# Walkie-talkie spy robot

**Who and why**
- Children of eight and up who play spies at home. A small remote-control robot on wheels goes into the next room, speaks with the child's voice, sends back what it hears and lights its eyes.
- Our brand sells online, one toy to a parcel. Broken parts and dead-on-arrival toys cost us returns and reviews.
- The hand unit is a separate project; the link is 2.4 GHz.

**Volume and cost**
- 100,000 a year.
- Retail USD 40; robot at most USD 9 ex works.

**Size and power**
- At most 145 mm wide, 115 deep and 155 high, arms in any position.
- At most 300 g with cells.
- 4.5 V from household cells; 1.5 hours of play.

**Play**
- At least 0.25 m/s on hard indoor floors with fresh cells; turns on the spot.
- Arms can be posed, and each carries a 10 g secret note.

**Abuse and safety**
- 70 N pull: handle backwards, arms and wheels outwards. Trim that a child can grip stays on under the same pull.
- No such pull opens the cell compartment. It needs a tool, and its fastener can't get lost.
- A reversed cell or a blocked wheel does no damage.
- Hair and lint stay out of the drive.
- Survives a 0.8 m drop in its parcel, and arrives ready to play once cells are in.
- EN 71-1, ASTM F963 and IEC 62115.

**Maker**
- A general toy factory with its own toolroom, plastics moulding, pad printing, ultrasonic welding, painting, sewing and final assembly. Its regular suppliers cover die casting, presswork, springs, turned and headed parts, rubber, circuit boards, motors and packaging.

**Design reasoning**

## What the limits mean

The hard numbers are 300 g, 70 N and nine dollars. I budget 235 g with cells; the pieces as drawn add up to about 269 g. A child who drags the robot by its handle pulls about 27 times its weight, so grips and joints set the structure, and driving loads hardly matter.

## Two driven wheels and a tail

The robot must turn on the spot. Four rubber wheels on a 60 mm wheelbase would scrub sideways: 2.9 N of weight × 0.8 × 30 mm = 70 N·mm. In steady running the drive gives 1.06 N at each wheel over an 81.2 mm track, or 86 N·mm, so little would be left. With two driven wheels and a hard acetal tail wheel that carries a quarter of the weight, the scrub is 0.7 N × 0.3 × 40 mm = 8 N·mm. Two wheels also need fewer parts.

The price is balance. Stopping from the no-load speed of 0.40 m/s in 0.3 s is 1.3 m/s². With the centre of mass 65 mm up, it must lie at least 9 mm behind the axle. Two skids under the belly catch a harder stop.

## Cells low, voice high

Three AA cells would weigh about 69 g against 34.5 g for AAA, and bring the robot to 303 g. So I take three AAA cells, upright side by side at the back of the body, where they also load the tail. The gearbox is 49 mm wide over its covers and fills the middle. The 60 × 38 mm board therefore goes into the head, with the 27 mm speaker in the crown. The microphone sits in the chest, away from the speaker.

## Fifty to one in 8.3 mm

A size 130 brushed motor runs at 8,000 rpm and stalls at 3 mN·m. Two gear stages at 50:1 would need wheels of 57 teeth on 8-tooth pinions, 28.5 mm across at module 0.5. Three stages (8:30, 8:30, 9:32) need only 15 to 16 mm, and fit between plate and cover.

At 0.7 mN·m the motor turns at about 6,100 rpm, which gives 0.31 m/s on 48 mm tyres, less up to 0.04 for its fuse. The wheel then has 0.7 × 50 × 0.73 = 26 mN·m. Acetal and PA6 gears alternate. The motors lie fore and aft of each other, and each plate holds one motor's nose and the other's tail. The same plate, cover and gears serve both sides, which saves a set of moulds.

A pull on a wheel must not drag the axle out. The axle has a 4.2 mm collar behind the output gear, so 70 N goes into the gear over about 4 mm² (18 MPa), and on into the cover. The axle is cold-headed, which upsets the collar without cutting. The wheels go on once the shells are closed, both in one stroke, against a 30 mm steel pin between the axles. Otherwise the pressing force would land on the thin plates.

## Arms that slip instead of snapping

Powered arms would take two servos, about 18 g and a couple of the nine dollars. The brief asks only for posing. Each PA6 arm ends in an 8.4 mm ball, trapped between the body halves, with an O-ring behind it for friction. The 10 g note at 34 mm needs 3.3 mN·m; I expect about 20. In a dropped parcel the ball can turn before the neck bends.

Along the arm, 70 N over the neck's 15.7 mm² is 4.5 MPa. Across the claw it is another matter: 50 MPa × 12.9 mm³ over 31 mm is only 21 N.

## Pulling the head by its handle

The loop handle is held by two screws from inside. A 70 N pull acts about 40 mm above the neck screws and tries to nod the head back. Screws alone would take that as prying. Two tongues on the neck, 52 mm apart between their middles, take it instead: 70 × 40 / 52 = 54 N each. The front one lies over the chin of the face frame; the rear one is wedged into ribs.

## A cell door that carries the tail wheel

The tail wheel has to sit behind the cells, and that is where the door is. So a pull on the wheel loads the door. A snap could spring open; I use two stiff toes, 8 mm wide, on one edge and one screw on the other. Rims down both sides and two cross ribs stiffen the door. A nylon washer keeps the screw in it. I estimate 32 MPa in the ABS at 70 N, still to be tested.

A small pad under each plus pip stands 0.5 mm proud of its contact. A reversed cell's flat end rests on the pad and makes no contact.

## Colour from the moulding, not the paint shop

At 100,000 a year every plastic piece we make is injection moulded, mostly in ABS; the shells' walls are 1.6 to 1.8 mm thick. Painting the green parts would add masks and handling, so they are separate mouldings in coloured ABS, solvent-cemented in. The dark faceplate is tinted PC, with a mask, translucent rings and two LEDs behind it.

The shells draw fore and aft, so the openings for neck, axles and shoulders run out to a seam. Most walls have 0.6 to 1° of draft. Edges where steel shuts on steel lean by 3°. Most gates sit on hidden edges or are sunk. The cell contacts are stamped, and their fixing tags are bent over behind the bay.

## Wires and a blocked wheel

Eight wires pass the neck: two for supply, four for the motors and two for the microphone. Six plugs leave the board, and no two are alike.

A stalled motor would draw 1 A. The controller limits it to 0.38 A, so it heats with 0.38² × 4.5 = 0.65 W. The wheel still gets 42 mN·m, though perhaps not for long: the motor's own fuse is sure to hold only 0.3 A. A resettable fuse guards the supply against a short circuit, and a MOSFET against reversed cells. Each motor has a smaller fuse of its own on the board, in case the limit fails.

## Building and opening it

The gearbox is closed first. It goes into the front body, followed by O-rings and arms, and the rear body shuts them in. The rear head, already fitted with board, switch, speaker and handle, slides onto the neck and takes two screws. The leads are plugged in, and four screws close the face. Wheels, caps, cells and door follow.

The head opens again with four screws. The wheels are pressed on and their caps cemented, so a worn gearbox means a new robot. Returns cost the buyer money, so this stays open until a life test shows how long the gears last.

## Check against the brief

- **Size:** met. Width is at most 128 mm with the arms straight out, depth 103 mm from belly lens to handle, height 141 mm.
- **Mass:** about 269 g by estimate, under 300 g; to be weighed.
- **4.5 V:** met, with three AAA cells.
- **1.5 hours:** missed in steady driving. Two motors at 0.23 A plus electronics draw about 0.55 A, or 0.83 Ah. Alkaline AAA cells will probably give less than that at such a current, so the target relies on pauses in the driving. To do without them it needs AA cells, a taller and deeper body with a wider waist, and 3.5 g saved elsewhere plus whatever that body adds; or does the buyer count pauses as play?
- **Speed:** to be tested. At a full 4.5 V the calculation gives at least 0.26 m/s under load. A motor's fuse has 2.1 ohms at most and takes off 0.23 × 2.1 / 4.5 × 0.40 = 0.04 m/s. Another 0.15 V lost in cells, switch and bridge would bring it down to 0.25 m/s, so the speed must be measured on fresh cells with the fuses in. If it falls short, a last gear stage of 10:31 fits the same centres and turns the wheels 15% faster at the same motor speed.
- **Turning on the spot:** met by calculation, 86 N·mm against 8.
- **Posing and 10 g:** to be tested; it depends on the O-ring's friction. The claw is a rigid C that doesn't clamp, so the note must be hooked or laid in it.
- **70 N on handle, arms and wheels:** to be tested. By calculation the arm's neck (4.5 MPa) and the output gear (18 MPa) stay under the 50 MPa of PA6, and the neck's tongues see 54 N × 3.4 mm / 11.6 mm³ = 16 MPa against about 40 in ABS; the wheel's press fit, the shoulder's lip and the chin are unproven.
- **Trim and cell door at 70 N:** to be tested.
- **Tool and captive screw:** met. The screw has a cross recess, and its 4 mm washer can't pass the door's 2.4 mm hole.
- **Reversed cell:** met by pads and MOSFET.
- **Blocked wheel:** to be tested. The limit lives in firmware; without it only fuses guard the motor. With the speaker at full volume the supply's fuse has to carry 2 × 0.38 + 0.09 + 0.25 = 1.1 A, so it won't trip at one stalled motor's 1 A, which is 4.5 W of heat. So each motor has its own, which holds 0.3 A and trips at 0.6 A. On fresh cells a stalled motor draws 4.5 / (4.5 + 2.1) = 0.68 A through a fuse of 2.1 ohms, enough to trip it, but another 0.9 ohm in cells, switch and bridge would bring that down to 0.6 A. Then, or on half-empty cells, the current may stay just under 0.6 A, which leaves 0.6² × 4.5 = 1.6 W in the motor. Both cases have to be tested with the wheel blocked and the limit off.
- **Hair and lint:** to be tested. The gearbox is closed, but hair could still wind round a bare hub. So each hub turns in a fixed collar that stands on the body, reaches into the wheel and covers over half of the hub's 2 mm, with 0.5 mm of air around it. The collar is divided between the two shells, because the axles enter from behind.
- **Parcel drop and standards:** to be tested.
- **Ready to play:** met; only the cells are added.
- **Voice, eyes and 2.4 GHz link:** to be tested. Speaker, microphone and LEDs are drawn, but the board's radio and aerial aren't in the model yet, and the range into the next room must be measured.
- **USD 9:** not costed, which must be done before the moulds are ordered. Hand-posed arms, brushed motors, shared gearbox parts, coloured mouldings and headed axles serve it.

Two weak spots remain. An arm bent sideways gives way at about 21 N; before release it needs a thicker neck, with a larger ball and socket to suit. The skids clear the floor by only 0.7 mm at their rear ends, so the robot will drag on carpet.

The bay in the model below takes only AAA cells, so the whole body and its door wait for the buyer's answer.

design.py (build123d, millimetres) builds the pieces and their assembly, and ends with product, the parts list, where each made piece names the folder of its shop programs. Its other words: bodies: what moves as one, the first standing still; joins: how the copies of a body hold; joints: a tree, each at 0 in the pose drawn; holds_by: the pair that keeps a setting, or hand, or load; stops: copies that meet at the end of a range; couples: gears, screws, belts and cables; rolls: how it runs on the floor; cables: drawn only; order: each copy with the way it comes from, and how far; show: about six seconds of the product at work; set: formed after fitting; along: threaded on before the wire is fixed; yearly: how many are made in a year; spec: the ratings, loads, sizes and flows of such a product; turn: leaves its place by turning; drives: what moves each axis; tools: tool points with their payload. Part 1 of 3:

FILE: design.py
"""A two-wheeled radio-controlled toy in moulded ABS, with speaker, microphone and lit eyes."""
import math
from bisect import bisect
from functools import cache
from itertools import accumulate

from build123d import *


# Head and body are drawn upright: the robot looks along -y, its left is +x, and the drive axle lies over y = 0.
AXLE_Z = 24
LEAN = 3  # it rests back on its tail wheel
DRAFT, DEEP_DRAFT, SHUT_DRAFT = 1, 0.6, 3  # the last at the edges of openings, where the mould shuts steel on steel
CORNER_R = 0.7  # in the inside corners of walls
GAP, CEMENT = 0.1, 0.04  # between mouldings; under a cemented face
PRESS, WHEEL_PRESS = 0.05, 0.04  # steel in plastic, on the diameter; less in the wheel's ABS hub, which would craze
PILOT_D, CLEAR_D, POST_D, WELL_D, TUBE_D = 1.75, 2.4, 4.6, 4.6, 7.4  # for thread-forming screws of 2.2
LONG_SCREW, SHORT_SCREW, CAPTIVE_SCREW = 8, 6.5, 13
SPIGOT, WELL_FLOOR = 1, 1.6  # a post enters its tube; the floor under the screw's head
BODY_WELL, HEAD_WELL = (WELL_D, DEEP_DRAFT, 0.75), (4.4, 0.5, 0.5)  # diameter at the floor, draft, and land at the lip

# Head: outlines are (half width, height of the waist, bottom, top, radii of top, side and bottom, radii of the upper and lower corners)
BEZEL_WALL, HEAD_WALL, HEAD_SEAM = 1.8, 1.6, -7
HEAD = (49.6, 105, 65.6, 138.7, (190, 100, 900), (17, 15))
WINDOW = (42.5, 107, 72.5, 132.8, (175, 115, 420), (9.5, 7))
HEAD_ROWS = (  # control rows: y, half width, bottom, top, roundness below and above
    (HEAD_SEAM, HEAD[0], HEAD[2], HEAD[3], 0, 0),
    (0, 49.4, 65.8, 138.4, 0, 0),
    (14, 48.7, 66.2, 137.5, -0.14, 0.37),
    (33, 42.5, 66.4, 129.5, 0.17, 0.6),
    (50, 33, 67, 120.5, 0.7, 0.65),
    (58.5, 21, 80, 101, 0.5, 0.6),
    (58.8, 2, 87, 89.5, 0.5, 0.6))
HEAD_BACK = 62  # behind the shell
FACE_Y, FACE_Z, FACE_R = -26.7, 88, 187  # the face is part of a sphere
BEZEL_ROUND, BEZEL_DRAFT, BEZEL_LIP, BEZEL_SIDE, PLATE_SUNK = 4.5, 1.5, 1.1, 3.6, 0.4
PLATE_T, PLATE_LAP, MASK_T, RINGS_T = 1.2, 1.2, 1.2, 1
MASK_BACK = BEZEL_LIP + PLATE_T + MASK_T
HEAD_SCREWS = ((42, 126.8), (38.2, 73.3))
EYE_X, EYE_Z, EYE_RINGS, EYE_SPLIT = 18.6, 103.5, ((10.3, 12.7), (5, 7.7)), 3
LAMP = (24, 101.5)  # the bright spot of each eye
CUP_D, CARRIER_Y, CARRIER_T, CARRIER_SCREW = 26, -10.5, 1.3, 10
CARRIER_SCREWS = ((0, EYE_Z + CARRIER_SCREW), (0, EYE_Z - CARRIER_SCREW))
STRIP_H, STRIP_SUNK, STRIP_T = 10, 0.6, 1.25
GATE_ROOM = 0.6  # beside an edge that keeps the vestige of its gate
EAR_X, EAR_Y, EAR_Z, EAR_TILT = 50.2, 8.3, 101.3, 6
EAR_D, EAR_FACE_D, EAR_BEVEL, EAR_DIMPLE = 33, 26.5, 3, 8.9
EAR_FOOT, EAR_WALL, EAR_LUG = 41, 1.4, 6
TAB_HALF = (21.4, 20.2)  # half heights of the bezel's side tabs, at root and tip
CHEEK_RISE, CHEEK_FADE = 1.1, (20, 39)
CROWN = ((19.3, -6), (15.3, 22.3), (0, 35.5))
CROWN_RISE, CROWN_SLOPE = 2.2, 15
SPEAKER_Y, SPEAKER_Z, SPEAKER_D, SPEAKER_TUBE = 11.5, 129, 27, 29.2
GRILLE_D, GRILLE_HOLE, GRILLE_PITCH = 22, 1.5, 3
HANDLE_D, HANDLE_X, HANDLE_Z, HANDLE_FOOT, HANDLE_KNEE = 7.2, 23, 107.7, 45, 54
HANDLE_BOW = ((22, 59.5, 108.4), (18.2, 65, 110.8), (11.5, 68.6, 112.6), (0, 69.6, 113))
HANDLE_RINGS = (0.16, 0.345, 0.655, 0.84)  # grooves, as shares of its length
HANDLE_SLOT, HANDLE_FLARE = 2.2, 7  # its sockets widen by this angle, and clear the gate on its foot
SWITCH_Z, SWITCH_FLOOR, SWITCH_TRAVEL, FRAME_SUNK = 83.1, 52.5, 3, 0.6
SWITCH_Y, SWITCH_PITCH, KNOB_SUNK = 44.5, 19, 2.7  # the knob's flange lies so far behind the recess's floor
SWITCH_FRAME = ((13.3, 88.8), (8.3, 77.4))
SWITCH_TRIANGLE = ((16, 89.2), (11, 77.4), (22, 77.4))
KNOB_D, KNOB_TIP, LEVER = 5, 56.4, 2
BOARD_W, BOARD_H, BOARD_T, BOARD_Y, BOARD_Z, BOARD_SCREW = 60, 38, 1.2, 33, 97, 23.5
BOARD_CORNER, BOARD_REST = 2, (0, 108)
FUSES, FUSE_D, FUSE_T = ((4.1, -5), (12.9, -5)), 7.4, 3.1  # x and y on the board, one for each motor
SOCKETS = {  # x and y on the board, JST series and ways: no two take the same plug
    "supply": (-21, -14.6, "XH", 2), "switch": (-10.8, -14.6, "XH", 3), "motor": (8.5, -14.6, "PH", 4), "microphone": (25, -14.6, "PH", 2),
    "speaker": (-12.5, 15, "ZH", 2), "eye": (-4, 15, "ZH", 4)}
JST = {  # pitch, length past the end pins, depth below and above the pins, height of the socket, and with its plug
    "XH": (2.5, 2.45, 3.4, 2.35, 7, 9.8), "PH": (2, 1.95, 2.8, 1.7, 6, 8), "ZH": (1.5, 1.5, 2.2, 1.3, 4.5, 5.6)}

# Body: control rows are z, half width, depth before the seam, depth behind it, fullness before and behind
BODY_WALL, BODY_SEAM = 1.6, 10.3
BODY_ROWS = (
    (4.3, 3, 2, 2, 2.6, 3),
    (4.5, 12, 13, 8, 2.6, 3),
    (6.5, 32, 26, 20, 2.6, 3),
    (14, 32.4, 31, 31, 2.6, 3.1),
    (26, 32.4, 32, 36, 2.6, 3.1),
    (38, 31.8, 35, 34, 2.7, 3.2),
    (47, 31.5, 29.5, 29.7, 2.75, 3.3),
    (55, 23.2, 24, 28, 2.75, 3.5),
    (62, 25.2, 23.4, 24.8, 2.75, 3.5),
    (68, 25.2, 23.4, 24.8, 2.75, 3.5),
    (76, 25.2, 23.4, 24.8, 2.75, 3.5))
NECK_HALF = BODY_ROWS[-1][1]
NECK_SLOT, SPEAKER_SLOT, TONGUE_GAP = (NECK_HALF + 0.1, BODY_SEAM + 4.5), (SPEAKER_TUBE / 2 + 0.22, SPEAKER_Y), 0.15  # half width and y at the root of the rear head's two slots
FLARE, FLARE_RISE = ((61.5, -0.5), (63.2, 0.05), (64.8, 0.65), (66, 1.6)), 2  # the neck blends out under the head: z, and how far; the angle at which it rises behind the seam
FLARE_TOP = {-1: 65.8, 1: 66.7}  # at its sides it keeps the lower height, where the head slides over it
NECK_TOP, NECK_SCREW, LUG_D, LUG_L = 74, (28.7, 72.8), 7, 7  # the head is screwed to a lug on each side of the neck
NECK_RISE = 1.3  # the neck's top rises toward the seam
TONGUE_W, TONGUE_T, TONGUE_L, TONGUE_DRAFT = 16, 2.2, 3.4, 2  # two tongues keep it from nodding
TONGUE_Z = {-1: 67.6, 1: 70}  # the front one lies over the bezel's chin, and the rear one is wedged into ribs
TONGUE_RIBS, TONGUE_CRUSH = (-6, 0, 6), 0.02
BODY_SCREWS = ((27, 12.4), (12.5, 69.6))
FLANK_X, FLANK_Z, FLANK_R, FLANK_BACK = 33.2, 26, 14.3, 18.2  # the wheel bosses: face, height, radius, and length behind the seam
HUB_COLLAR, HUB_COLLAR_X = (2.4, 3.8), 35.1  # fixed collars keep hair off the wheels' hubs: how far bore and outside lie beyond the axle's slot, and the end
SKID_X, SKID_T = 30, 2.3
SKID = ((-16.6, 0), (-17, 6), (-15.3, 11.5), (-11, 17.5))
SKID_Z = 1.2
LENS_W, LENS_H, LENS_CORNER, LENS_Z = 46, 24, 5.5, 26.5
LENS_Y, LENS_PEAK, LENS_R = -24.6, 31, 55  # its front is part of a sphere
LENS_DEEP, LENS_T, LENS_RIM, LENS_PEGS = 3.2, 1.4, 1.2, ((21.6, 21.5), (21.6, 31.5))
LENS_KITE, LENS_DOT = ((0, 34.7), (8.6, 23.4), (5.6, 20.4)), (12.8, 26.5, 6.4)
LENS_BEVEL, KITE_ROUND = 0.6, 0.8
LENS_BAND, BAND_INSET = ((7.7, 19), (9.9, 21.2), (LENS_W / 2, 21.2), (LENS_W / 2, LENS_Z - LENS_H / 2)), 1.6
CHEST_X, CHEST_Y, CHEST_Z, CHEST_TILT = 9.8, -17.7, 52, (26, 12)
CHEST_D, CHEST_DOME, CHEST_RING, CHEST_MOAT = 10.8, 30, 14, 16.6
CHEST_BACK, MIC_D, MIC_H, BOOT_D, BOOT_H = -9.3, 6, 2.7, 8, 3.6
DOTS = ((-4.1, 6.2), (-11, 4.6), (-16.1, 3.2))
BELT_Z, BELT_W, RELIEF = 23, 1.6, 0.45
KEEL_X, KEEL_W, KEEL_MIDDLE, KEEL_END = 9.7, 2, 3.4, 7.5  # three grooves under the belly; the middle one ends before the seam
KEEL_BAND = (22, 8.1, 9.4)  # the groove across their front ends: half length, bottom, top
DOOR_HALF, DOOR_TOP, DOOR_SCREW, DOOR_LUG = 19.8, 63.4, (-21.6, 36), 3.9
DECK_Y, DOOR_RIBS, DOOR_RIB_T, DOOR_WEB = 29.5, (26, 39.5), 1.1, 6
TOE_Z, TOE_W, TOE_T, TOE_L, TOE_PLAY = (18, 45), 8, 1.8, 1.5, 0.2  # two stiff toes hold the side of the door that has no screw
DOOR_PIVOT, DOOR_TILT = (20.3, 40), 9  # x and y of the line about which the door is swung off its toes, and how far
KEEPER_D, KEEPER_BORE, KEEPER_T, DOOR_SEAT = 4, 1.7, 0.5, 36.7  # the washer grips the screw's root, and backs out with it in a pocket under the seat
DOOR_GAP, DOOR_SWING = 0.25, 1.3  # round the door; more beside the lug, for a fingernail and for its swing
RIM_T, RIM_Z = 1.2, (10, DOOR_TOP - 1.2)
RIM_LEAD, EDGE_LEAD = (0.7, 1.6), (0.5, 4)  # on the side that swings, the rim's foot and the door's edge have a lead-in
RIM_LEAD_Z, EDGE_LEAD_Z = ((14, 31), (41, 54)), ((0, BELT_Z), (45, DOOR_TOP + 1))
NOZZLES = ((11.4, 55.8, 9.8, 47.3), (11.5, 45.8, 7.6, 49.3))  # x, z, diameter, y of the mouth
CELL_D, CELL_L, CELL_PITCH = 10.3, 44.3, 10.8  # IEC LR03 (AAA)
BAY_Y, BAY_Z, BAY_WALL, CONTACT_T, CONTACT_H, CONTACT_W = 20.5, 12.6, 1.5, 0.5, 8.6, 10.2
SPRING_D, SPRING_WIRE, SPRING_FREE, SPRING_L = 5.6, 0.5, 7.5, 4.3
BAY_HALF, BAY_L, CELL_Y = CELL_PITCH + 5.7, CELL_L + SPRING_L + 2 * CONTACT_T, BAY_Y + CELL_D / 2
PAD_W, PAD_H, PAD_PROUD, PAD_GAP = 2.6, 2.9, 0.5, 0.2  # a pad under each plus pip holds a reversed cell's flat end off the plate
PLUS_PADS = ((0, BAY_Z), (CELL_PITCH, BAY_Z + BAY_L), (-CELL_PITCH, BAY_Z + BAY_L))
BRIDGE_CELLS, END_CELLS = (-CELL_PITCH / 2, CELL_PITCH / 2), (0,)  # where the cells meet each kind of contact
TAG_W, TAG_TAIL, TAG_BEND = 2.9, 2.5, 0.2  # a fixing tag, the tail that is bent over behind the bay's floor, and the bend's inner radius
SOLDER_TAG, TAG_HOLE_D, TAG_HOLE_AT = 6.5, 0.8, 5  # the lead's tag stays straight, and stands free behind the floor
TAG_AT = PAD_W / 2 + PAD_GAP + TAG_W / 2
CONTACT_TAGS = [(side * x, z) for side, z in ((1, BAY_Z + CONTACT_T / 2), (-1, BAY_Z + BAY_L - CONTACT_T / 2)) for x in (CELL_PITCH + TAG_AT, CELL_PITCH - TAG_AT, TAG_AT, -CELL_PITCH - TAG_AT)]
TAG_STEM = BAY_WALL + 0.05 - TAG_BEND
FAIRING_Y = 27
FAIRING_ROWS = ((4.8, 3, 4, 2.4), (5, 11, 11.5, 2.4), (6.6, 21, 19.5, 2.4), (15, 21.5, 23, 2.4), (25, 22, 21.5, 2.4), (33, 22, 19, 2.4))
FAIRING = ((8.5, 29), (13.6, 22.8), (17.5, 12), (17.5, 2))
FAIRING_MARK = ((2.7, 27), (0, 21.7))
TAIL_Y, TAIL_R, TAIL_W, TAIL_RIBS = 40.5, 8, 5.4, 18
TAIL_Z = AXLE_Z - (AXLE_Z - TAIL_R - TAIL_Y * math.sin(math.radians(LEAN))) / math.cos(math.radians(LEAN))
TAIL_SLOT, TAIL_SLOT_TOP = 6.6, 20
TAIL_PIN_D, TAIL_PIN_L = 2, 10

# Arms
SHOULDER_X, SHOULDER_Z, COLLAR_D, COLLAR_X, COLLAR_ROUND, ARM_NECK = 23.4, 59, 9.8, 26.2, 0.55, 5.2
BALL_D, BALL_PLAY, ARM_BORE = 8.4, 0.25, 2.8
ARM_SWING, ARM_CANT = 20, 5  # the cone of the socket's mouth, and how far forward it looks
RING_BORE, RING_CORD, RING_SQUEEZE = 5, 1.5, 0.35  # an O-ring presses each ball into the lip of its socket
RING_X = SHOULDER_X - math.sqrt(((BALL_D + RING_CORD) / 2 - RING_SQUEEZE) ** 2 - ((RING_BORE + RING_CORD) / 2) ** 2)
CRADLE_BACK, CRADLE_LIP, CRADLE_HALF, CRADLE_L = RING_X - 2.3, RING_X + 1.7, 5.6, 4.3  # the front shell holds the whole ring, past the seam
ARM_STEPS = ((4.6, 6.8), (10.8, 7.8))  # from the ball's centre, diameter
ARM_L, CLAW_D, CLAW_BORE, CLAW_L, CLAW_GAP, CLAW_BEVEL = 34, 13, 8.4, 14.5, 6, 1.1
ARM_LIFT, ARM_DROP = 11, 16  # as far as the head and the wheel let them go
ARM_POSES = ((23, -3.5, 26), (16, 6, 70))  # left and right: forward, up, roll

# Wheels
TRACK, WHEEL_R, TREAD_W, TREAD_BLOCKS, TREAD_DEEP = 81.2, 24, 9.4, 36, 0.9
RIM_R, DRUM_R, HUB_D, HUB_X = 22, 21, 9.5, 33.8
TYRE_STRETCH = 0.3  # on the radius
CAP_R, CAP_TOP, CAP_DOME, CAP_RING, BUMP_AT, BUMP_R = 21.6, 50.4, 62, 17, 14.6, 5
CAP_PEGS, CAP_PEG_AT, CAP_PEG_D = 3, 12, 2.4
PEG_WELL_D = 3.8  # in the wheel's inner face, behind each peg
BUMP_ANGLES = (-30, 2)

# Gearbox: three spur stages a side, 50 to 1. Its pieces are drawn with the axle along z, from the robot's middle
MODULE, SHIFT, BACKLASH = 0.5, 0.3, 0.05
STAGES = ((8, 30), (8, 30), (9, 32))  # teeth of pinion and wheel, from the motor on
STAGE_WAYS = (-64.5, 29, 113)  # the way from each wheel to its pinion
GEARBOX_TILT = 10
AXLE_D, AXLE_L, AXLE_CHAMFER, GEAR_PIN_D, GEAR_PIN_L, RUNNING = 3, 29, 0.25, 1.5, 12, 0.12
GEAR_SEAT_D, WHEEL_SEAT_D, AXLE_COLLAR_D, AXLE_COLLAR_T = 3.2, 2.7, 4.2, 1  # the collar keeps the axle in; the wheel's knurl passes through the bearing
PLATE_IN, PLATE_OUT, COVER_IN, COVER_WALL, BEARING_D = 13.5, 15, 23.3, 1.3, 5.6
GEAR_AT, GEAR_W = (15.5, 17.4, 19.3), (1.5, 1.5, 3.5)  # where the wheel of each stage begins, and its width
PINION_L, PINION_OVER, END_PLAY, AXLE_PLAY = 3.4, 0.25, 0.15, 0.15
THRUST_X, THRUST_D = 28.2, 8.6  # the shoulder by which each cover bears sideways on the front body
AXLE_START = PLATE_OUT + GAP
AXLE_KNURLS = ((GEAR_AT[2] - AXLE_START + 0.5, COVER_IN - AXLE_START - 1), (AXLE_L - 8.5, AXLE_L - 1))  # under the output gear and the wheel
THRUST_PIN_L = 2 * PLATE_OUT  # lies between the axles, and takes the force that presses the wheels on
GATE_AT, GATE_WELL_D, GATE_SUNK = 4.4, 2, 0.4  # each wheel has three pin gates, sunk in its back
GEARBOX_SCREWS = ((-7, 25.5), (9.5, -9.5))
POST_RIBS = (-118, 22)  # the way in which each post is ribbed to its plate
MOTOR_D, MOTOR_FLATS, MOTOR_L, MOTOR_NOSE, MOTOR_TAIL, MOTOR_SHAFT = 20.1, 15.1, 25, 6.15, 10, 2  # size 130
MOTOR_NOSE_L, MOTOR_TAIL_L, MOTOR_SHAFT_L, MOTOR_SHAFT_OUT = 1.7, 2.3, 38, 9.5
MOTOR_TAGS, MOTOR_TAG_Z, MOTOR_TAG_TOP = 2.5, -23, 12.5
MOTOR_LIMIT = 0.38  # amperes, at which the controller chops a motor's current


def polar(length, angle):
    return Vector(length * math.cos(math.radians(angle)), length * math.sin(math.radians(angle)))


def tan(angle):
    return math.tan(math.radians(angle))


SPANS = [polar(MODULE * sum(teeth) / 2, way) for teeth, way in zip(STAGES, STAGE_WAYS)]
SECOND_AT = SPANS[2]
FIRST_AT = SECOND_AT + SPANS[1]
MOTOR_AT = FIRST_AT + SPANS[0]
GEAR_PINS = ((FIRST_AT, PLATE_IN), (SECOND_AT, PLATE_OUT - 0.2))  # where each begins: on the motor's face, and in a blind hole
GEAR_ROOMS = ((Vector(), 8.8), (SECOND_AT, 8.3), (FIRST_AT, 8.3), (MOTOR_AT, 4.4))
GEAR_GATES = [tuple(polar(GATE_AT, 120 * k))[:2] for k in range(3)]
RATIO = math.prod(wheel / pinion for pinion, wheel in STAGES)
GEARBOX = Pos(0, 0, AXLE_Z) * Rot(-GEARBOX_TILT, 0, 0) * Plane.YZ.location
GEAR_SIDES = (GEARBOX, GEARBOX * Rot(0, 180, 0))
UPRIGHT = Pos(0, 0, AXLE_Z) * Rot(-LEAN, 0, 0) * Pos(0, 0, -AXLE_Z)
ADD, CUT, KEEP = Mode.ADD, Mode.SUBTRACT, Mode.INTERSECT


# Sketches and features that many pieces share

def pairs(*points):
    """Each point and its mirror image."""
    return [(side * x, z) for x, z in points for side in (1, -1)]


def discs(d, *points):
    with BuildSketch() as s:
        with Locations(*[(p[0], p[1]) for p in map(tuple, points or [(0, 0)])]):
            Circle(d / 2)
    return s.sketch


def polygon(points, r=0):
    turn = sum(a[0] * b[1] - a[1] * b[0] for a, b in zip(points, [*points[1:], points[0]]))
    with BuildSketch() as s:
        Polygon(*(points if turn > 0 else points[::-1]), align=None)
        if r:
            fillet(s.vertices(), r)
    return s.sketch


def rect(x0, x1, z0, z1, r=0):
    return polygon([(x0, z0), (x1, z0), (x1, z1), (x0, z1)], r)


def symmetric(points, r=0):
    """A polygon from its right half."""
    return polygon([*points, *[(-x, z) for x, z in points[::-1] if x]], r)


def slot(length, width, at=(0, 0), angle=0):
    with BuildSketch() as s:
        with Locations(at):
            SlotOverall(length, width, rotation=angle)
    return s.sketch


def both(sketch):
    """The sketch and its mirror image."""
    return Sketch([*sketch.faces(), *[Rot(0, 180, 0) * f for f in sketch.faces()]])


def draw(plane, sketch, start, end, draft, mode):
    """Extrudes a sketch from start to end along the plane's normal; it narrows by the draft."""
    return extrude([plane.offset(start) * f for f in sketch.faces()], amount=abs(end - start), dir=plane.z_dir * (end - start), taper=draft, mode=mode)


def along_x(sketch, x0, x1, draft=0, mode=ADD):
    return draw(Plane.YZ, sketch, x0, x1, draft, mode)


def along_y(sketch, y0, y1, draft=0, mode=ADD):
    return draw(Plane.XZ, sketch, -y0, -y1, draft, mode)


def along_z(sketch, z0, z1, draft=0, mode=ADD):
    return draw(Plane.XY, sketch, z0, z1, draft, mode)


def turned(profile, at=Location(), mode=ADD):
    """Revolves a profile of (radius, height) about the z of a place."""
    with BuildPart() as p:
        revolve(Plane.XZ * (profile if isinstance(profile, Sketch) else polygon(profile)), Axis.Z)
    return add(at * p.part, mode=mode)


def facing(x, y, z, way):
    """A place whose z points along +y or -y."""
    return Location((x, y, z), (-90 * way, 0, 0))


def pilot(at, depth):
    """A blind hole for a thread-forming screw, with its lead-in."""
    turned([(0, 0), (CLEAR_D / 2, 0), (PILOT_D / 2, 0.4), (PILOT_D / 2 - depth * tan(0.5), depth), (0, depth)], at, CUT)


def exit_of(skin, x, z):
    """Where a line along y leaves a skin at the back, and the skin's normal there."""
    return max(skin.find_intersection_points(Axis((x, 0, z), (0, 1, 0))), key=lambda hit: hit[0].Y)


def well(at, deep, d=WELL_D, draft=DEEP_DRAFT):
    """From a seam: the seat for the other shell's post, the screw's hole and the well for its head."""
    floor = SPIGOT + WELL_FLOOR
    turned([(0, 0), (POST_D / 2 + 0.35, 0), (POST_D / 2 + GAP, 0.3), (POST_D / 2 + GAP, SPIGOT), (CLEAR_D / 2, SPIGOT), (CLEAR_D / 2, floor), (d / 2, floor),
            (d / 2 + deep * tan(draft), deep), (0, deep)], at, CUT)


def screw_well(x, seam, z, skin, d, draft, land):
    """A well that leaves a rear shell through its skin."""
    mouth, normal = exit_of(skin, x, z)
    out = Vector(normal.X, 0, normal.Z).normalized()
    well(facing(x, seam, z, 1), mouth.Y + 12 - seam, d, draft)
    lip = mouth + out * (d / 2 + land)  # the well's lip is cut back to a land, where it would run out to a feather edge
    with BuildSketch(mode=Mode.PRIVATE) as scoop:
        Ellipse(mouth.Y - exit_of(skin, lip.X, lip.Z)[0].Y, d / 2)
    draw(Plane(mouth, (0, 1, 0), out), scoop.sketch, 0, 6, 0, CUT)


def ball(centre, r, mode):
    with Locations(centre):
        Sphere(r, rotation=(0, 0, 90), mode=mode)


# The skins from which the shells are cut

def evenly(points, steps, count):
    """So many points at even distances along a row of points that lie the given steps apart."""
    run, out = [0, *accumulate(steps)], []
    for k in range(count):
        goal = run[-1] * k / (count - 1)
        i = min(bisect(run, goal), len(steps)) - 1
        out.append([p + (q - p) * (goal - run[i]) / steps[i] for p, q in zip(points[i], points[i + 1])])
    return out


def blend(rows, count):
    """Sections at even steps along the smooth curve (a cubic B-spline) that the control rows guide."""
    spans = len(rows) - 3
    knots, fine = [0, 0, 0, *range(spans + 1), spans, spans, spans], []
    for t in (i / 40 for i in range(40 * spans + 1)):
        k = min(int(t), spans - 1)
        near = list(rows[k:k + 4])
        for level in (1, 2, 3):
            for j in range(3, level - 1, -1):
                share = (t - knots[j + k]) / (knots[j + k + 4 - level] - knots[j + k])
                near[j] = [p + (q - p) * share for p, q in zip(near[j - 1], near[j])]
        fine.append(near[3])
    return evenly(fine, [math.hypot(b[0] - a[0], (abs(b[1] - a[1]) + abs(b[2] - a[2])) / 2) for a, b in zip(fine, fine[1:])], count)


def grown(grid, grow, axis, closed, shut_end):
    """Moves each point of a grid of sections outward by grow(point); the two end sections stay flat."""
    out, last = [], len(grid) - 1
    for i, row in enumerate(grid):
        middle, moved = sum(row, Vector()) / len(row), []
        for j, p in enumerate(row):
            before, after = (j - 1, (j + 1) % len(row)) if closed else (max(j - 1, 0), min(j + 1, len(row) - 1))
            normal = (grid[min(i + 1, last)][j] - grid[max(i - 1, 0)][j]).cross(row[after] - row[before]).normalized()
            normal *= math.copysign(1, normal.dot(p - middle + axis * (8 * (i - last / 2) / last)))
            if i in (0, last):
                normal = axis * (1 if i else -1) if i == shut_end % len(grid) else (normal - axis * normal.dot(axis)).normalized()
            moved.append(p + normal * grow(p))
        out.append(moved)
    return out


def screen(outline, inset=0):
    """Four long arcs with round corners, like an old television screen."""
    half, waist, bottom, top, (top_r, side_r, bottom_r), corners = outline
    with BuildSketch() as s:
        with Locations((0, top - top_r)):
            Circle(top_r - inset)
        with Locations((0, bottom + bottom_r)):
            Circle(bottom_r - inset, mode=KEEP)
        with Locations(Location((half - side_r, waist), 180), Location((side_r - half, waist), 0)) as sides:
            places = sides.locations
        for place in places:
            with Locations(place):
                Circle(side_r - inset, mode=KEEP)
        fillet(s.vertices().group_by(Axis.Y)[-1], corners[0] - inset)
        fillet(s.vertices().group_by(Axis.Y)[0], corners[1] - inset)
    return s.sketch


@cache
def head_grid(steps=44):
    half, _, bottom, top = HEAD[:4]
    rim = screen(HEAD).wire()
    start = rim.param_at_point((0, bottom, 0))
    unit = [(p.X / half, (2 * p.Y - bottom - top) / (top - bottom)) for p in (rim.position_at((start + k / steps) % 1) for k in range(steps))]
    grid = []
    for y, wide, low, high, below, above in blend(HEAD_ROWS, 17):
        pulls = [1 + (1 / math.hypot(u, v) - 1) * (below + (above - below) * (1 + v / math.hypot(u, v)) / 2) for u, v in unit]
        grid.append([Vector(u * f * wide, y, (low + high + v * f * (high - low)) / 2) for (u, v), f in zip(unit, pulls)])
    return grid


@cache
def head_skin(grow=0, fade=None):
    """The head behind its seam, grown by so much; between the two y of fade the growth runs out."""
    amount = lambda p: grow * (max(min((fade[1] - p.Y) / (fade[1] - fade[0]), 1), -1) if fade else 1)
    rows = grown(head_grid(), amount, Vector(0, 1, 0), True, -1)
    return Solid.make_loft([Wire([Edge.make_spline(row, periodic=True, parameters=list(range(len(row) + 1)))]) for row in rows])


def half_oval(z, half, depth, fullness, seam, way, steps=16):
    """Points of a half section that begins 1 past the seam and leans in from it by the draft."""
    turns = [math.pi * k / 400 for k in range(401)]
    rises = [abs(math.sin(t)) ** (2 / fullness) for t in turns]
    fine = [((half - tan(1.5) * (depth + 1) * r) * math.copysign(abs(math.cos(t)) ** (2 / fullness), math.cos(t)), seam + way * ((depth + 1) * r - 1), z) for t, r in zip(turns, rises)]
    return [Vector(*p) for p in evenly(fine, [math.dist(a, b) for a, b in zip(fine, fine[1:])], steps + 1)]


def half_wire(points):
    return Wire([Edge.make_spline(points, parameters=list(range(len(points)))), Edge.make_line(points[-1], points[0])])


@cache
def half_grid(rows, seam, way, count):
    return [half_oval(*row, seam, way) for row in blend(rows, count)]


def half_skin(rows, seam, way, count, grow):
    grid = half_grid(rows, seam, way, count)
    moved = grown(grid, lambda p: grow, Vector(0, 0, 1), False, 0)
    for row in moved:
        row[0], row[-1] = (Vector(p.X, seam - way, p.Z) for p in (row[0], row[-1]))
    return Solid.make_loft([half_wire(row) for row in moved])


@cache
def body_skin(way, grow=0):
    """The body's front (-1) or back (1), grown by so much; it reaches 1 past the seam."""
    rows = tuple((z, half, front, full_front) if way < 0 else (z, half, back, full_back) for z, half, front, back, full_front, full_back in BODY_ROWS)
    return half_skin(rows, BODY_SEAM, way, 31, grow)


@cache
def fairing_skin(grow=0):
    return half_skin(FAIRING_ROWS, FAIRING_Y, 1, 17, grow)


@cache
def neck_outline(way, grow):
    _, half, front, back, full_front, full_back = BODY_ROWS[-1]
    depth, fullness = (front, full_front) if way < 0 else (back, full_back)
    return Sketch([Face(half_wire(half_oval(0, half + grow, depth + grow, fullness, BODY_SEAM, way)))])


def face_ball(inset, mode):
    ball((0, FACE_Y + FACE_R, FACE_Z), FACE_R - inset, mode)


def face_y(x, z, inset):
    """Where a layer so far behind the face lies."""
    return FACE_Y + FACE_R - math.sqrt((FACE_R - inset) ** 2 - x ** 2 - (z - FACE_Z) ** 2)


@cache
def bezel_skin(inset=0, back=HEAD_SEAM):
    """The head before its seam, shrunk by so much, and drawn on as far as back."""
    with BuildPart() as p:
        along_y(screen(HEAD, inset - (back - HEAD_SEAM) * tan(BEZEL_DRAFT)), back, FACE_Y - 1, BEZEL_DRAFT)
        face_ball(inset, KEEP)
        fillet(p.faces().filter_by(GeomType.SPHERE).edges(), BEZEL_ROUND - inset)
    return p.part


def patch(skin, sketch, y0, y1, draft=0):
    """What of a skin lies within a sketch: a raised panel."""
    with BuildPart() as p:
        along_y(sketch, y0, y1, draft)
        add(skin, mode=KEEP)
    return p.part


def dent(skin, sketch, y0, y1, draft=0):
    """What lies within a sketch and outside a skin: the cutter of a shallow recess."""
    with BuildPart() as p:
        along_y(sketch, y0, y1, draft)
        add(skin, mode=CUT)
    return p.part


# Head

def tab_outline(grow=0):
    return polygon([(y, EAR_Z + side * (half + grow)) for side, order in ((-1, 1), (1, -1)) for y, half in ((HEAD_SEAM - 1, TAB_HALF[0]), (EAR_Y + grow, TAB_HALF[1]))[::order]])


def ear_hole(gap=GAP):
    return discs(EAR_D + 2 * gap, (EAR_Y, EAR_Z))


def slot_mouth(half, root, end, inset=0):
    """A slot of the rear head widens from its root toward the seam; this is as much of it as lies before end."""
    return symmetric([(half - inset + (root - y) * tan(SHUT_DRAFT), y) for y in (HEAD_SEAM - 1, end)])


def inward(x, z):
    """The way from a head screw toward the middle of the face."""
    return math.degrees(math.atan2(math.copysign(0.8, EYE_Z - z), math.copysign(1, -x)))


def strip_notches(deep):
    return dent(bezel_skin(deep, EAR_Y), rect(-60, 60, EAR_Z - STRIP_H / 2, EAR_Z + STRIP_H / 2), HEAD_SEAM + 1, FACE_Y - 1, -DEEP_DRAFT)


def make_bezel():
    with BuildPart() as room:
        add(bezel_skin(BEZEL_WALL, EAR_Y + 1))
        along_y(screen(WINDOW, -PLATE_LAP - GAP), FACE_Y + 14, FACE_Y)
        face_ball(BEZEL_LIP, KEEP)  # rebate for the faceplate
        with BuildPart(mode=CUT):  # thicker sides carry the tabs and bridge the notches
            along_y(rect(-60, 60, EAR_Z - TAB_HALF[0], EAR_Z + TAB_HALF[0]), EAR_Y + 2, FACE_Y, -DEEP_DRAFT)
            along_y(screen(HEAD, BEZEL_SIDE - (EAR_Y + 2 - HEAD_SEAM) * tan(DRAFT)), EAR_Y + 2, FACE_Y, DRAFT, CUT)
        for x, z in pairs(*HEAD_SCREWS):  # screw posts, webbed to the wall
            along_y(discs(POST_D, (x, z)), HEAD_SEAM + SPIGOT, FACE_Y, -DEEP_DRAFT, CUT)
            along_y(slot(7, 3, Vector(x, z) - polar(2, inward(x, z)), inward(x, z)), HEAD_SEAM, FACE_Y, -DEEP_DRAFT, CUT)
    with BuildPart() as p:
        add(bezel_skin())
        with BuildPart():  # side tabs, and the tongues under the chin and under the crown
            along_x(tab_outline(), 35, 55)
            along_x(tab_outline(), -35, -55)
            along_z(slot_mouth(*NECK_SLOT, 0, TONGUE_GAP), HEAD[2] - 1, HEAD[2] + 3)
            along_z(slot_mouth(*SPEAKER_SLOT, HEAD_SEAM + 2.8, TONGUE_GAP), HEAD[3] - 4, HEAD[3] + 1)
            add(head_skin(-GAP), mode=KEEP)
        along_y(discs(POST_D, *pairs(*HEAD_SCREWS)), HEAD_SEAM, HEAD_SEAM + SPIGOT, 5)
        add(room.part, mode=CUT)
        along_y(screen(WINDOW), FACE_Y + 14, FACE_Y - 1, mode=CUT)
        add(strip_notches(STRIP_SUNK + STRIP_T + CEMENT), mode=CUT)
        along_x(ear_hole(), -60, 60, mode=CUT)
        along_z(neck_outline(-1, 0.2), HEAD[2] - 1, HEAD[2] + 4, mode=CUT)
        for x, z in pairs(*HEAD_SCREWS):
            pilot(facing(x, HEAD_SEAM + SPIGOT, z, -1), LONG_SCREW - WELL_FLOOR + 1)
    return p.part


def make_left_strip():
    with BuildPart() as p:
        add(bezel_skin(STRIP_SUNK, EAR_Y))
        add(bezel_skin(STRIP_SUNK + STRIP_T, EAR_Y), mode=CUT)
        along_x(rect(FACE_Y, HEAD_SEAM + 1, EAR_Z - STRIP_H / 2 + CEMENT, EAR_Z + STRIP_H / 2 - CEMENT), WINDOW[0] - 2, HEAD[0], DEEP_DRAFT, KEEP)
        along_y(screen(WINDOW, -GAP), HEAD_SEAM, FACE_Y - 1, mode=CUT)
        along_x(ear_hole(GATE_ROOM), 0, 60, mode=CUT)
    return p.part


def make_right_strip():
    with BuildPart() as p:
        add(mirror(make_left_strip(), Plane.YZ, mode=Mode.PRIVATE))
    return p.part


def face_layer(sketch, front, back):
    """What of a sketch lies between two depths behind the face."""
    with BuildPart() as p:
        along_y(sketch, HEAD_SEAM, FACE_Y - 1)
        face_ball(front, KEEP)
        face_ball(back, CUT)
    return p.part


def face_outline():
    """What lies behind the bezel's lip, notched for the posts and strips."""
    with BuildSketch() as s:
        add(screen(WINDOW, -PLATE_LAP))
        add(discs(POST_D + 0.5, *pairs(*HEAD_SCREWS)), mode=CUT)
        with BuildSketch(mode=CUT):
            add(rect(-60, 60, EAR_Z - STRIP_H / 2 - 0.3, EAR_Z + STRIP_H / 2 + 0.3))
            add(screen(WINDOW), mode=CUT)
    return s.sketch


def make_faceplate():
    with BuildPart() as p:
        add(face_layer(face_outline(), BEZEL_LIP, BEZEL_LIP + PLATE_T))  # flange
        add(face_layer(screen(WINDOW, 0.3), PLATE_SUNK, BEZEL_LIP + GAP))
        add(face_layer(screen(WINDOW, 0.3 + PLATE_T), PLATE_SUNK + PLATE_T, MASK_BACK), mode=CUT)
    return p.part


def eye_rings(grow=0):
    with BuildSketch() as s:
        for inner, outer in EYE_RINGS:
            with Locations(*pairs((EYE_X, EYE_Z))):
                Circle(outer + grow)
                Circle(inner - grow, mode=CUT)
        add(rect(-40, 40, EYE_Z - EYE_SPLIT / 2 + grow, EYE_Z + EYE_SPLIT / 2 - grow), mode=CUT)
    return s.sketch


def make_eye_mask():
    with BuildPart() as p:
        for x, z in pairs(*HEAD_SCREWS):  # legs on which the rear shell's tubes bear
            along_y(slot(5, 1.2, Vector(x, z) + polar(POST_D / 2 + 1.1, inward(x, z)), inward(x, z) + 90), HEAD_SEAM, FACE_Y, -DEEP_DRAFT)
        along_y(discs(POST_D - 0.2, *CARRIER_SCREWS), CARRIER_Y, FACE_Y, -DEEP_DRAFT)
        face_ball(MASK_BACK - MASK_T / 2, KEEP)
        add(face_layer(face_outline(), MASK_BACK - MASK_T, MASK_BACK))
        along_y(eye_rings(GAP), HEAD_SEAM, FACE_Y, mode=CUT)
        for x, z in CARRIER_SCREWS:
            pilot(facing(x, CARRIER_Y, z, -1), 11)
    return p.part


def make_eye_rings():
    """The translucent rings that stand through the mask."""
    with BuildSketch() as sheet:
        add(discs(CUP_D + 3, *pairs((EYE_X, EYE_Z))))
        add(rect(-EYE_X, EYE_X, EYE_Z - 4, EYE_Z + 4))
    with BuildPart() as p:
        add(face_layer(sheet.sketch, MASK_BACK, MASK_BACK + RINGS_T))
        add(face_layer(eye_rings(), PLATE_SUNK + PLATE_T + GAP, MASK_BACK + GAP))
    return p.part


def make_led_carrier():
    eyes = pairs((EYE_X, EYE_Z))
    with BuildPart() as p:
        along_y(discs(CUP_D + 2.8, *eyes), CARRIER_Y + CARRIER_T, FACE_Y, DRAFT)
        along_y(rect(-7, 7, EYE_Z - CARRIER_SCREW - 3, EYE_Z + CARRIER_SCREW + 3, 3), CARRIER_Y + CARRIER_T, CARRIER_Y)
        with BuildPart(mode=CUT) as cups:
            along_y(discs(CUP_D - 0.4, *eyes), CARRIER_Y, FACE_Y, -DRAFT)
            fillet(cups.edges().group_by(Axis.Y)[-1], CORNER_R)
        face_ball(MASK_BACK + RINGS_T + CEMENT, KEEP)
        along_y(discs(5.4, *pairs(LAMP)), CARRIER_Y, CARRIER_Y - 1, DRAFT)
        along_y(discs(3 + 2 * CEMENT, *pairs(LAMP)), CARRIER_Y + CARRIER_T, CARRIER_Y - 1, mode=CUT)  # T-1 (3 mm) lamps
        along_y(discs(CLEAR_D, *CARRIER_SCREWS), CARRIER_Y + CARRIER_T, CARRIER_Y, mode=CUT)
    return p.part


def neck_slot():
    with BuildSketch() as s:
        add(neck_outline(1, 0.2))
        add(slot_mouth(*NECK_SLOT, NECK_SLOT[1]))
    return s.sketch


def tongue(way, width, length, grow=0, mode=ADD):
    """The wedge on the neck's front (-1) or back (1)."""
    wall = BODY_SEAM + way * BODY_ROWS[-1][2 if way < 0 else 3]
    return along_y(rect(-width / 2, width / 2, TONGUE_Z[way] - grow, TONGUE_Z[way] + TONGUE_T + grow), wall - way * BODY_WALL, wall + way * length, TONGUE_DRAFT, mode)


def speaker_slot():
    with BuildSketch() as s:
        add(discs(SPEAKER_TUBE + 0.4, (0, SPEAKER_Y)))
        add(slot_mouth(*SPEAKER_SLOT, SPEAKER_SLOT[1]))
    return s.sketch


def knob_slot():
    return slot(KNOB_D + SWITCH_TRAVEL + 0.5, KNOB_D + 0.5, (0, SWITCH_Z))

def make_rear_head():
    recess = offset(symmetric(SWITCH_FRAME, 2.6), -1.9, mode=Mode.PRIVATE)
    sockets = pairs((HANDLE_X, HANDLE_Z))
    posts = [*[(x, BOARD_Y, z) for x, z in pairs((BOARD_SCREW, BOARD_Z))], *[(x, SWITCH_Y, z) for x, z in pairs((SWITCH_PITCH / 2, SWITCH_Z))]]
    with BuildPart() as room:
        add(head_skin(-HEAD_WALL))
        along_y(discs(TUBE_D, *pairs(*HEAD_SCREWS)), HEAD_SEAM, 42, -DEEP_DRAFT, CUT)
        along_y(discs(HANDLE_D + 3, *sockets), HANDLE_FOOT - WELL_FLOOR, HEAD_BACK, -HANDLE_FLARE, CUT)
        along_y(symmetric(SWITCH_FRAME, 2), SWITCH_FLOOR - 1.4, HEAD_BACK, -4, CUT)
        for x, y, z in posts:
            along_y(discs(POST_D - 0.2, (x, z)), y, HEAD_BACK, -DEEP_DRAFT, CUT)
        along_y(slot(6, 1.3, BOARD_REST), BOARD_Y, HEAD_BACK, -DEEP_DRAFT, CUT)
        for x, z in pairs(NECK_SCREW):  # posts for the neck's lugs, webbed to the floor
            along_y(discs(POST_D, (x, z)), BODY_SEAM, 48, -DEEP_DRAFT + 0.1, CUT)
            along_y(rect(x - 0.6, x + 0.6, HEAD[2], z), BODY_SEAM + 0.3, 48, -DEEP_DRAFT + 0.1, CUT)
        with BuildPart(mode=CUT):  # ribs, into whose notches the neck screws draw the rear tongue
            for x in TONGUE_RIBS:
                along_y(rect(x - 0.6, x + 0.6, HEAD[2], NECK_TOP + 0.5), BOARD_Y, HEAD_BACK, -DEEP_DRAFT)
            tongue(1, TONGUE_W + 2, TONGUE_L + 0.4, -TONGUE_CRUSH, CUT)
        for side in (1, -1):  # ribs behind the ears, either side of their lugs
            for level in (1, -1):
                z = EAR_Z + level * (EAR_LUG / 2 + 1.1)
                with BuildPart(mode=CUT):
                    along_y(rect(side * 30, side * 50, z - 0.6, z + 0.6), HEAD_SEAM, 48, -DEEP_DRAFT + 0.1)
                    along_z(polygon([(side * x, y) for x, y in ((EAR_FOOT - CEMENT, HEAD_SEAM), (EAR_FOOT - CEMENT, EAR_Y + EAR_D / 2 + 0.3), (50, EAR_Y + EAR_D / 2 + 0.3), (50, 48), (31, 48), (EAR_FOOT - 3, HEAD_SEAM))]), z - 2, z + 2, mode=KEEP)
    with BuildPart() as p:
        add(head_skin())
        with BuildPart():  # cheeks that run out behind the ears
            cheek = polygon([(12, EAR_Z - 21.3), (46, EAR_Z - 14.7), (46, EAR_Z + 14.7), (12, EAR_Z + 21.3)])
            for side in (1, -1):
                draw(Plane.YZ, cheek, side * 33, side * 50, 33, ADD)
            add(head_skin(CHEEK_RISE, CHEEK_FADE), mode=KEEP)
        add(dent(head_skin(-FRAME_SUNK), Sketch([*symmetric(SWITCH_FRAME, 1).faces(), *both(polygon(SWITCH_TRIANGLE, 0.5)).faces()]), 46, HEAD_BACK), mode=CUT)
        add(room.part, mode=CUT)
        along_y(discs(POST_D, *pairs(NECK_SCREW)), BODY_SEAM, BODY_SEAM - SPIGOT, 5)
        for x, z in pairs(*HEAD_SCREWS):
            screw_well(x, HEAD_SEAM, z, head_skin(), *HEAD_WELL)
        for side in (1, -1):
            along_x(tab_outline(GAP), side * (EAR_FOOT + 0.5), side * 60, mode=CUT)
            along_x(ear_hole(), side * (EAR_FOOT + 0.5), side * 60, mode=CUT)
        along_z(neck_slot(), HEAD[2] - 1, NECK_TOP + 1, mode=CUT)
        along_z(speaker_slot(), SPEAKER_Z - 3, HEAD[3] + 1, mode=CUT)
        along_y(discs(HANDLE_D + 0.3, *sockets), HANDLE_FOOT, HEAD_BACK, -HANDLE_FLARE, CUT)
        along_y(discs(CLEAR_D, *sockets), HANDLE_FOOT, HANDLE_FOOT - WELL_FLOOR, mode=CUT)
        along_y(recess, SWITCH_FLOOR, HEAD_BACK, -10, CUT)
        along_y(knob_slot(), SWITCH_FLOOR, SWITCH_FLOOR - 2, mode=CUT)
        for x, y, z in posts:
            pilot(facing(x, y, z, 1), 15 if y == BOARD_Y else SHORT_SCREW + 0.2)
        for x, z in pairs(NECK_SCREW):
            pilot(facing(x, BODY_SEAM - SPIGOT, z, 1), 18)
    return p.part


def make_ear():
    """Along z, from its foot; +x points to the back of the head."""
    top, r = EAR_X - EAR_FOOT, EAR_D / 2
    face = Location((0, 0, top), (0, EAR_TILT, 0))
    flare = (r - EAR_FACE_D / 2) / EAR_BEVEL
    with BuildPart() as room:
        along_z(discs(EAR_D - 2 * EAR_WALL), 0, top + 2, 1.5)
        turned([(0, -12), (EAR_FACE_D / 2 + 12 * flare - 2.1, -12), (EAR_FACE_D / 2 + 1.9 * flare - 2.1, -1.9), (0, -1.9)], face, KEEP)
        fillet(room.faces().sort_by(SortBy.AREA).filter_by(GeomType.PLANE)[0].edges(), 2 * CORNER_R)
    with BuildPart() as p:
        along_z(discs(EAR_D), 0, top + 2, DEEP_DRAFT)
        turned([(0, -12), (EAR_FACE_D / 2 + 12 * flare, -12), (EAR_FACE_D / 2, 0), (0, 0)], face, KEEP)
        along_z(rect(-r - 2, -r + 1, -EAR_LUG / 2, EAR_LUG / 2), 0, HEAD[0] - BEZEL_SIDE - EAR_FOOT - 0.3, DRAFT)  # lug under the bezel
        along_z(rect(r - 1, r + 1.4, -EAR_LUG / 2, EAR_LUG / 2), 0, 1.0, DRAFT)  # lug under the rear shell
        add(room.part, mode=CUT)
        turned([(0, 0), (3.1, 0), (2.8, -0.9), (0, -0.9)], face, CUT)
        with BuildPart():  # stud
            ball((face * Pos(0, 0, -2.1)).position, 2.4, ADD)
            turned([(0, -1), (3, -1), (3, 1), (0, 1)], face, KEEP)
        for side in (1, -1):
            turned([(0, 0), (1.9, 0), (1.5, -0.6), (0, -0.6)], face * Pos(side * EAR_DIMPLE, 0), CUT)
    return p.part


def make_crown():
    slope = Plane((0, SPEAKER_Y, 134), (1, 0, 0), (0, tan(CROWN_SLOPE), 1))
    outline = symmetric([(x, (y - SPEAKER_Y) / math.cos(math.radians(CROWN_SLOPE))) for x, y in CROWN])
    with BuildSketch() as holes:
        with HexLocations(GRILLE_PITCH / 2, 9, 9, align=Align.CENTER) as grid:
            middle = min((place.position for place in grid.local_locations), key=lambda v: v.length)
            spots = [place.position - middle for place in grid.local_locations]
        with Locations(*[(v.X, SPEAKER_Y + v.Y) for v in spots if v.length < GRILLE_D / 2 - GRILLE_HOLE]):
            Circle(GRILLE_HOLE / 2)
    with BuildPart() as p:
        draw(slope, offset(outline, 2, kind=Kind.INTERSECTION, mode=Mode.PRIVATE), -4, 7, 25, ADD)
        add(head_skin(CROWN_RISE), mode=KEEP)
        add(head_skin(CEMENT), mode=CUT)
        along_y(rect(-30, 30, 130, 145), CROWN[0][1], HEAD_SEAM - 1, mode=CUT)
        with BuildPart():  # the speaker's seat
            turned([(SPEAKER_D / 2 + CEMENT, SPEAKER_Z - 1.6), (SPEAKER_D / 2 + CEMENT, SPEAKER_Z), (SPEAKER_D / 2 - 0.8, SPEAKER_Z), (SPEAKER_D / 2 - 1.1, 142), (SPEAKER_TUBE / 2 + 0.2, 142),
                    (SPEAKER_TUBE / 2 - 0.15, SPEAKER_Z - 2), (SPEAKER_D / 2 + 0.3, SPEAKER_Z - 2)], Pos(0, SPEAKER_Y))
            add(head_skin(0.6), mode=KEEP)
        with BuildPart(mode=CUT):
            along_z(discs(GRILLE_D, (0, SPEAKER_Y)), SPEAKER_Z, 145, -3)
            add(head_skin(CROWN_RISE - 0.8), mode=CUT)
        along_z(holes.sketch, SPEAKER_Z, 145, mode=CUT)
    return p.part


def handle_path():
    half = [*[(HANDLE_X, y, HANDLE_Z) for y in (HANDLE_FOOT, (HANDLE_FOOT + HANDLE_KNEE) / 2, HANDLE_KNEE)], *HANDLE_BOW]
    return Edge.make_spline([*half, *[(-x, y, z) for x, y, z in half[-2::-1]]], tangents=[(0, 1, 0), (0, -1, 0)])


def handle_section(path, share):
    """The upright plane across the handle."""
    way = path % share
    return Plane(path @ share, Vector(0, 0, 1).cross(way), (way.X, way.Y, 0))


def make_handle():
    path = handle_path()
    with BuildPart() as p:
        sweep(Plane(path @ 0, (0, 0, 1), (0, 1, 0)) * discs(HANDLE_D), path)
        for side in (1, -1):
            foot = facing(side * HANDLE_X, HANDLE_FOOT, HANDLE_Z, 1)
            turned([(HANDLE_D / 2 - 0.6, -0.1), (HANDLE_D / 2 + 0.3, -0.1), (HANDLE_D / 2 + 0.3, 0.8)], foot, CUT)
            pilot(foot, LONG_SCREW)
        loft([handle_section(path, 0.13 + 0.74 * k / 16) * symmetric([(HANDLE_SLOT / 2 + 0.15, -HANDLE_D), (HANDLE_SLOT / 2, 1.2)]) for k in range(17)], mode=CUT)  # cored from below
        for share in HANDLE_RINGS:
            turned([(HANDLE_D / 2 - 0.35, 0), (HANDLE_D / 2 + 0.3, -0.6), (HANDLE_D / 2 + 0.3, 0.6)], Plane(path @ share, z_dir=path % share).location, CUT)
    return p.part


def make_switch_knob():
    """Along z, from the flange behind the recess."""
    tip = KNOB_TIP - SWITCH_FLOOR + KNOB_SUNK
    with BuildPart() as p:
        along_z(slot(KNOB_D + 5.5, KNOB_D + 1.5), 0, 1, DRAFT)
        along_z(discs(KNOB_D), 1, tip, DRAFT)
        fillet(p.edges().group_by(Axis.Z)[-1], 0.9)
        for x in (-1.5, -0.5, 0.5, 1.5):
            extrude(Plane.XZ * polygon([(x, tip - 0.3), (x + 0.35, tip + 0.05), (x - 0.35, tip + 0.05)]), amount=KNOB_D, both=True, mode=CUT)
        along_z(rect(-LEVER / 2 + 0.03, LEVER / 2 - 0.03, -LEVER / 2 + 0.03, LEVER / 2 - 0.03), 0, KNOB_SUNK, mode=CUT)  # stands on the lever's end
    return p.part


def make_board():
    with BuildPart() as p:
        along_z(rect(-BOARD_W / 2, BOARD_W / 2, -BOARD_H / 2, BOARD_H / 2, BOARD_CORNER), 0, BOARD_T)
        along_z(discs(CLEAR_D, *pairs((BOARD_SCREW, 0))), 0, BOARD_T, mode=CUT)
    return p.part


# Body

def body_room(way):
    """The inside of a body shell, with the rib that takes the gearbox's torque, and in front the boxes under the rings' cradles."""
    post = max(((side * Pos(x, y, 0)).position for side in GEAR_SIDES for x, y in GEARBOX_SCREWS[:1]), key=lambda v: way * v.Y)
    about = lambda x, half: rect(x, SHOULDER_X + 5, SHOULDER_Z - half, SHOULDER_Z + half)
    with BuildSketch() as box:
        add(about(CRADLE_BACK, CRADLE_HALF))
        add(about(RING_X, (RING_BORE + RING_CORD) / 2), mode=CUT)
        add(about(CRADLE_LIP, CRADLE_HALF - 1.2), mode=CUT)
    with BuildPart() as room:
        add(body_skin(way, -BODY_WALL))
        if way < 0:
            along_y(both(box.sketch), BODY_SEAM + 1, BODY_SEAM - 26, -DEEP_DRAFT, CUT)
        along_y(rect(-4.6, -3.4, post.Z - 2.5, post.Z + 2.5), post.Y + way * (POST_D / 2 + 0.25), post.Y + way * 16, -DEEP_DRAFT, CUT)
    return room.part


def body_outside(way):
    """A body shell's solid outside, with the wheel bosses, the shoulder collars, and the neck's flare and tongue."""
    with BuildSketch() as collar:
        add(polygon([(0, 0), (COLLAR_D / 2, 0), (COLLAR_D / 2 + 0.7, -3), (0, -3)]))
        fillet(collar.vertices().sort_by_distance((COLLAR_D / 2, 0, 0))[0], COLLAR_ROUND)
    with BuildPart() as flare:
        loft([Pos(0, BODY_SEAM, z) * Rot(FLARE_RISE if way > 0 else 0, 0, 0) * Pos(0, -BODY_SEAM) * neck_outline(way, grow) for z, grow in FLARE])
        steps = [(NECK_HALF - 1.7, FLARE_TOP[way]), (NECK_HALF - 0.3, FLARE_TOP[-1])] if way > 0 else []
        along_y(symmetric([*steps, (40, FLARE_TOP[-1]), (40, NECK_TOP)]), BODY_SEAM - way * 2, BODY_SEAM + way * 30, -DEEP_DRAFT, CUT)
    with BuildPart() as wedge:
        tongue(way, TONGUE_W, TONGUE_L)
        chamfer(wedge.edges().group_by(Axis.Y)[0 if way < 0 else -1], 0.5)
    with BuildPart() as p:
        add(body_skin(way))
        add([flare.part, wedge.part])
        for side in (1, -1):
            flank = Plane((side * FLANK_X, BODY_SEAM, FLANK_Z), (0, 0, 1), (side, way * tan(DRAFT), 0))
            with BuildSketch(mode=Mode.PRIVATE) as face:
                Ellipse(FLANK_R, FLANK_R + 0.2 if way < 0 else FLANK_BACK)
            for depth, rise, slope in ((0, 1, 30), (0.7, 2.6, 45)):
                loft([flank.offset(-depth - k * rise) * scale(face.sketch, 1 + (2 * depth + k * rise * tan(slope)) / FLANK_BACK, mode=Mode.PRIVATE) for k in (0, 1)])
            turned(collar.sketch, Pos(side * COLLAR_X, BODY_SEAM, SHOULDER_Z) * Rot(0, side * 90, 0))
    return p.part


def ball_seat():
    """The section of the room for an arm's ball and friction ring; y runs outward from the ball's centre."""
    with BuildSketch() as s:
        add(slot(BALL_D + 0.04 + BALL_PLAY, BALL_D + 0.04, (0, -BALL_PLAY / 2), 90))
        half, floor = RING_BORE / 2 + RING_CORD + 0.05, RING_X - RING_CORD / 2 - SHOULDER_X
        add(rect(-half, half, floor, floor + RING_CORD + 0.05))
    return s.sketch


def over_neck(way, mode=ADD):
    along_y(rect(-40, 40, NECK_TOP + NECK_RISE, NECK_TOP + 8), BODY_SEAM - way * 2, BODY_SEAM + way * 30, -SHUT_DRAFT, mode)


def finish_shell(way):
    """Cuts the seats of the arms and the grooves under the belly, and trims a body shell at its neck."""
    mouth = (ARM_NECK / 2 + 0.05) / math.cos(math.radians(ARM_SWING))
    with BuildSketch(mode=Mode.PRIVATE) as seat:
        add(ball_seat())
        add(rect(0, BALL_D, -BALL_D, BALL_D), mode=KEEP)
    for side in (1, -1):
        centre = Plane((side * SHOULDER_X, BODY_SEAM, SHOULDER_Z), (0, -way, 0), (side, 0, 0)).location
        turned(seat.sketch, centre, CUT)
        turned([(0, 0), (mouth, 0), (mouth + 4 * tan(ARM_SWING), 4), (0, 4)], centre * Rot(0, way * ARM_CANT, 0), CUT)
    half, low, high = KEEL_BAND
    top = (low + high) / 2 if way < 0 else low
    with BuildPart() as grooves:
        if way < 0:
            along_y(rect(-half, half, low - 1, high), 0, LENS_Y, -DEEP_DRAFT)
            extrude(section(body_skin(way), Plane.XY.offset(low), mode=Mode.PRIVATE), amount=3, both=True, mode=CUT)  # the band's lower wall stands upright, and leaves no thin lip
            along_y(rect(-KEEL_MIDDLE / 2, KEEL_MIDDLE / 2, 0, top), KEEL_END, LENS_Y, -DEEP_DRAFT)
        along_y(both(rect(KEEL_X - KEEL_W / 2, KEEL_X + KEEL_W / 2, 0, top)), BODY_SEAM - way / 2, BODY_SEAM + way * 34, -DEEP_DRAFT)
        add(body_skin(way, -RELIEF), mode=CUT)
    add(grooves.part, mode=CUT)
    over_neck(way, CUT)


def lens_outline(grow=0):
    return rect(-LENS_W / 2 - grow, LENS_W / 2 + grow, LENS_Z - LENS_H / 2 - grow, LENS_Z + LENS_H / 2 + grow, LENS_CORNER + grow)


@cache
def lens_ball(inset):
    with BuildPart() as p:
        ball((0, LENS_Y + LENS_R, LENS_PEAK), LENS_R - inset, ADD)
    return p.part


def chest_face(back=0):
    """The place of the chest disc's face, so far behind it; z points out of the chest."""
    return Plane((CHEST_X, CHEST_Y + back, CHEST_Z), z_dir=(tan(CHEST_TILT[1]), -1, tan(CHEST_TILT[0]))).location


def axle_slot(grow=0):
    with BuildSketch() as s:
        add(discs(BEARING_D + GAP + 2 * grow, (0, AXLE_Z)))
        add(polygon([(y, AXLE_Z + side * ((BEARING_D + GAP) / 2 + grow + 0.01 + y * tan(SHUT_DRAFT))) for y, side in ((0, -1), (BODY_SEAM + 1, -1), (BODY_SEAM + 1, 1), (0, 1))]))
    return s.sketch


def hub_collar(grow, front, back):
    """A layer of the grown axle slot on each flank; front and back each give a y and the layer's two x there."""
    (y0, low0, high0), (y1, low1, high1) = front, back
    with BuildPart() as p:
        along_z(both(polygon([(low0, y0), (high0, y0), (high1, y1), (low1, y1)])), 10, 40)
        along_x(axle_slot(grow), -50, 50, mode=KEEP)
    return p.part
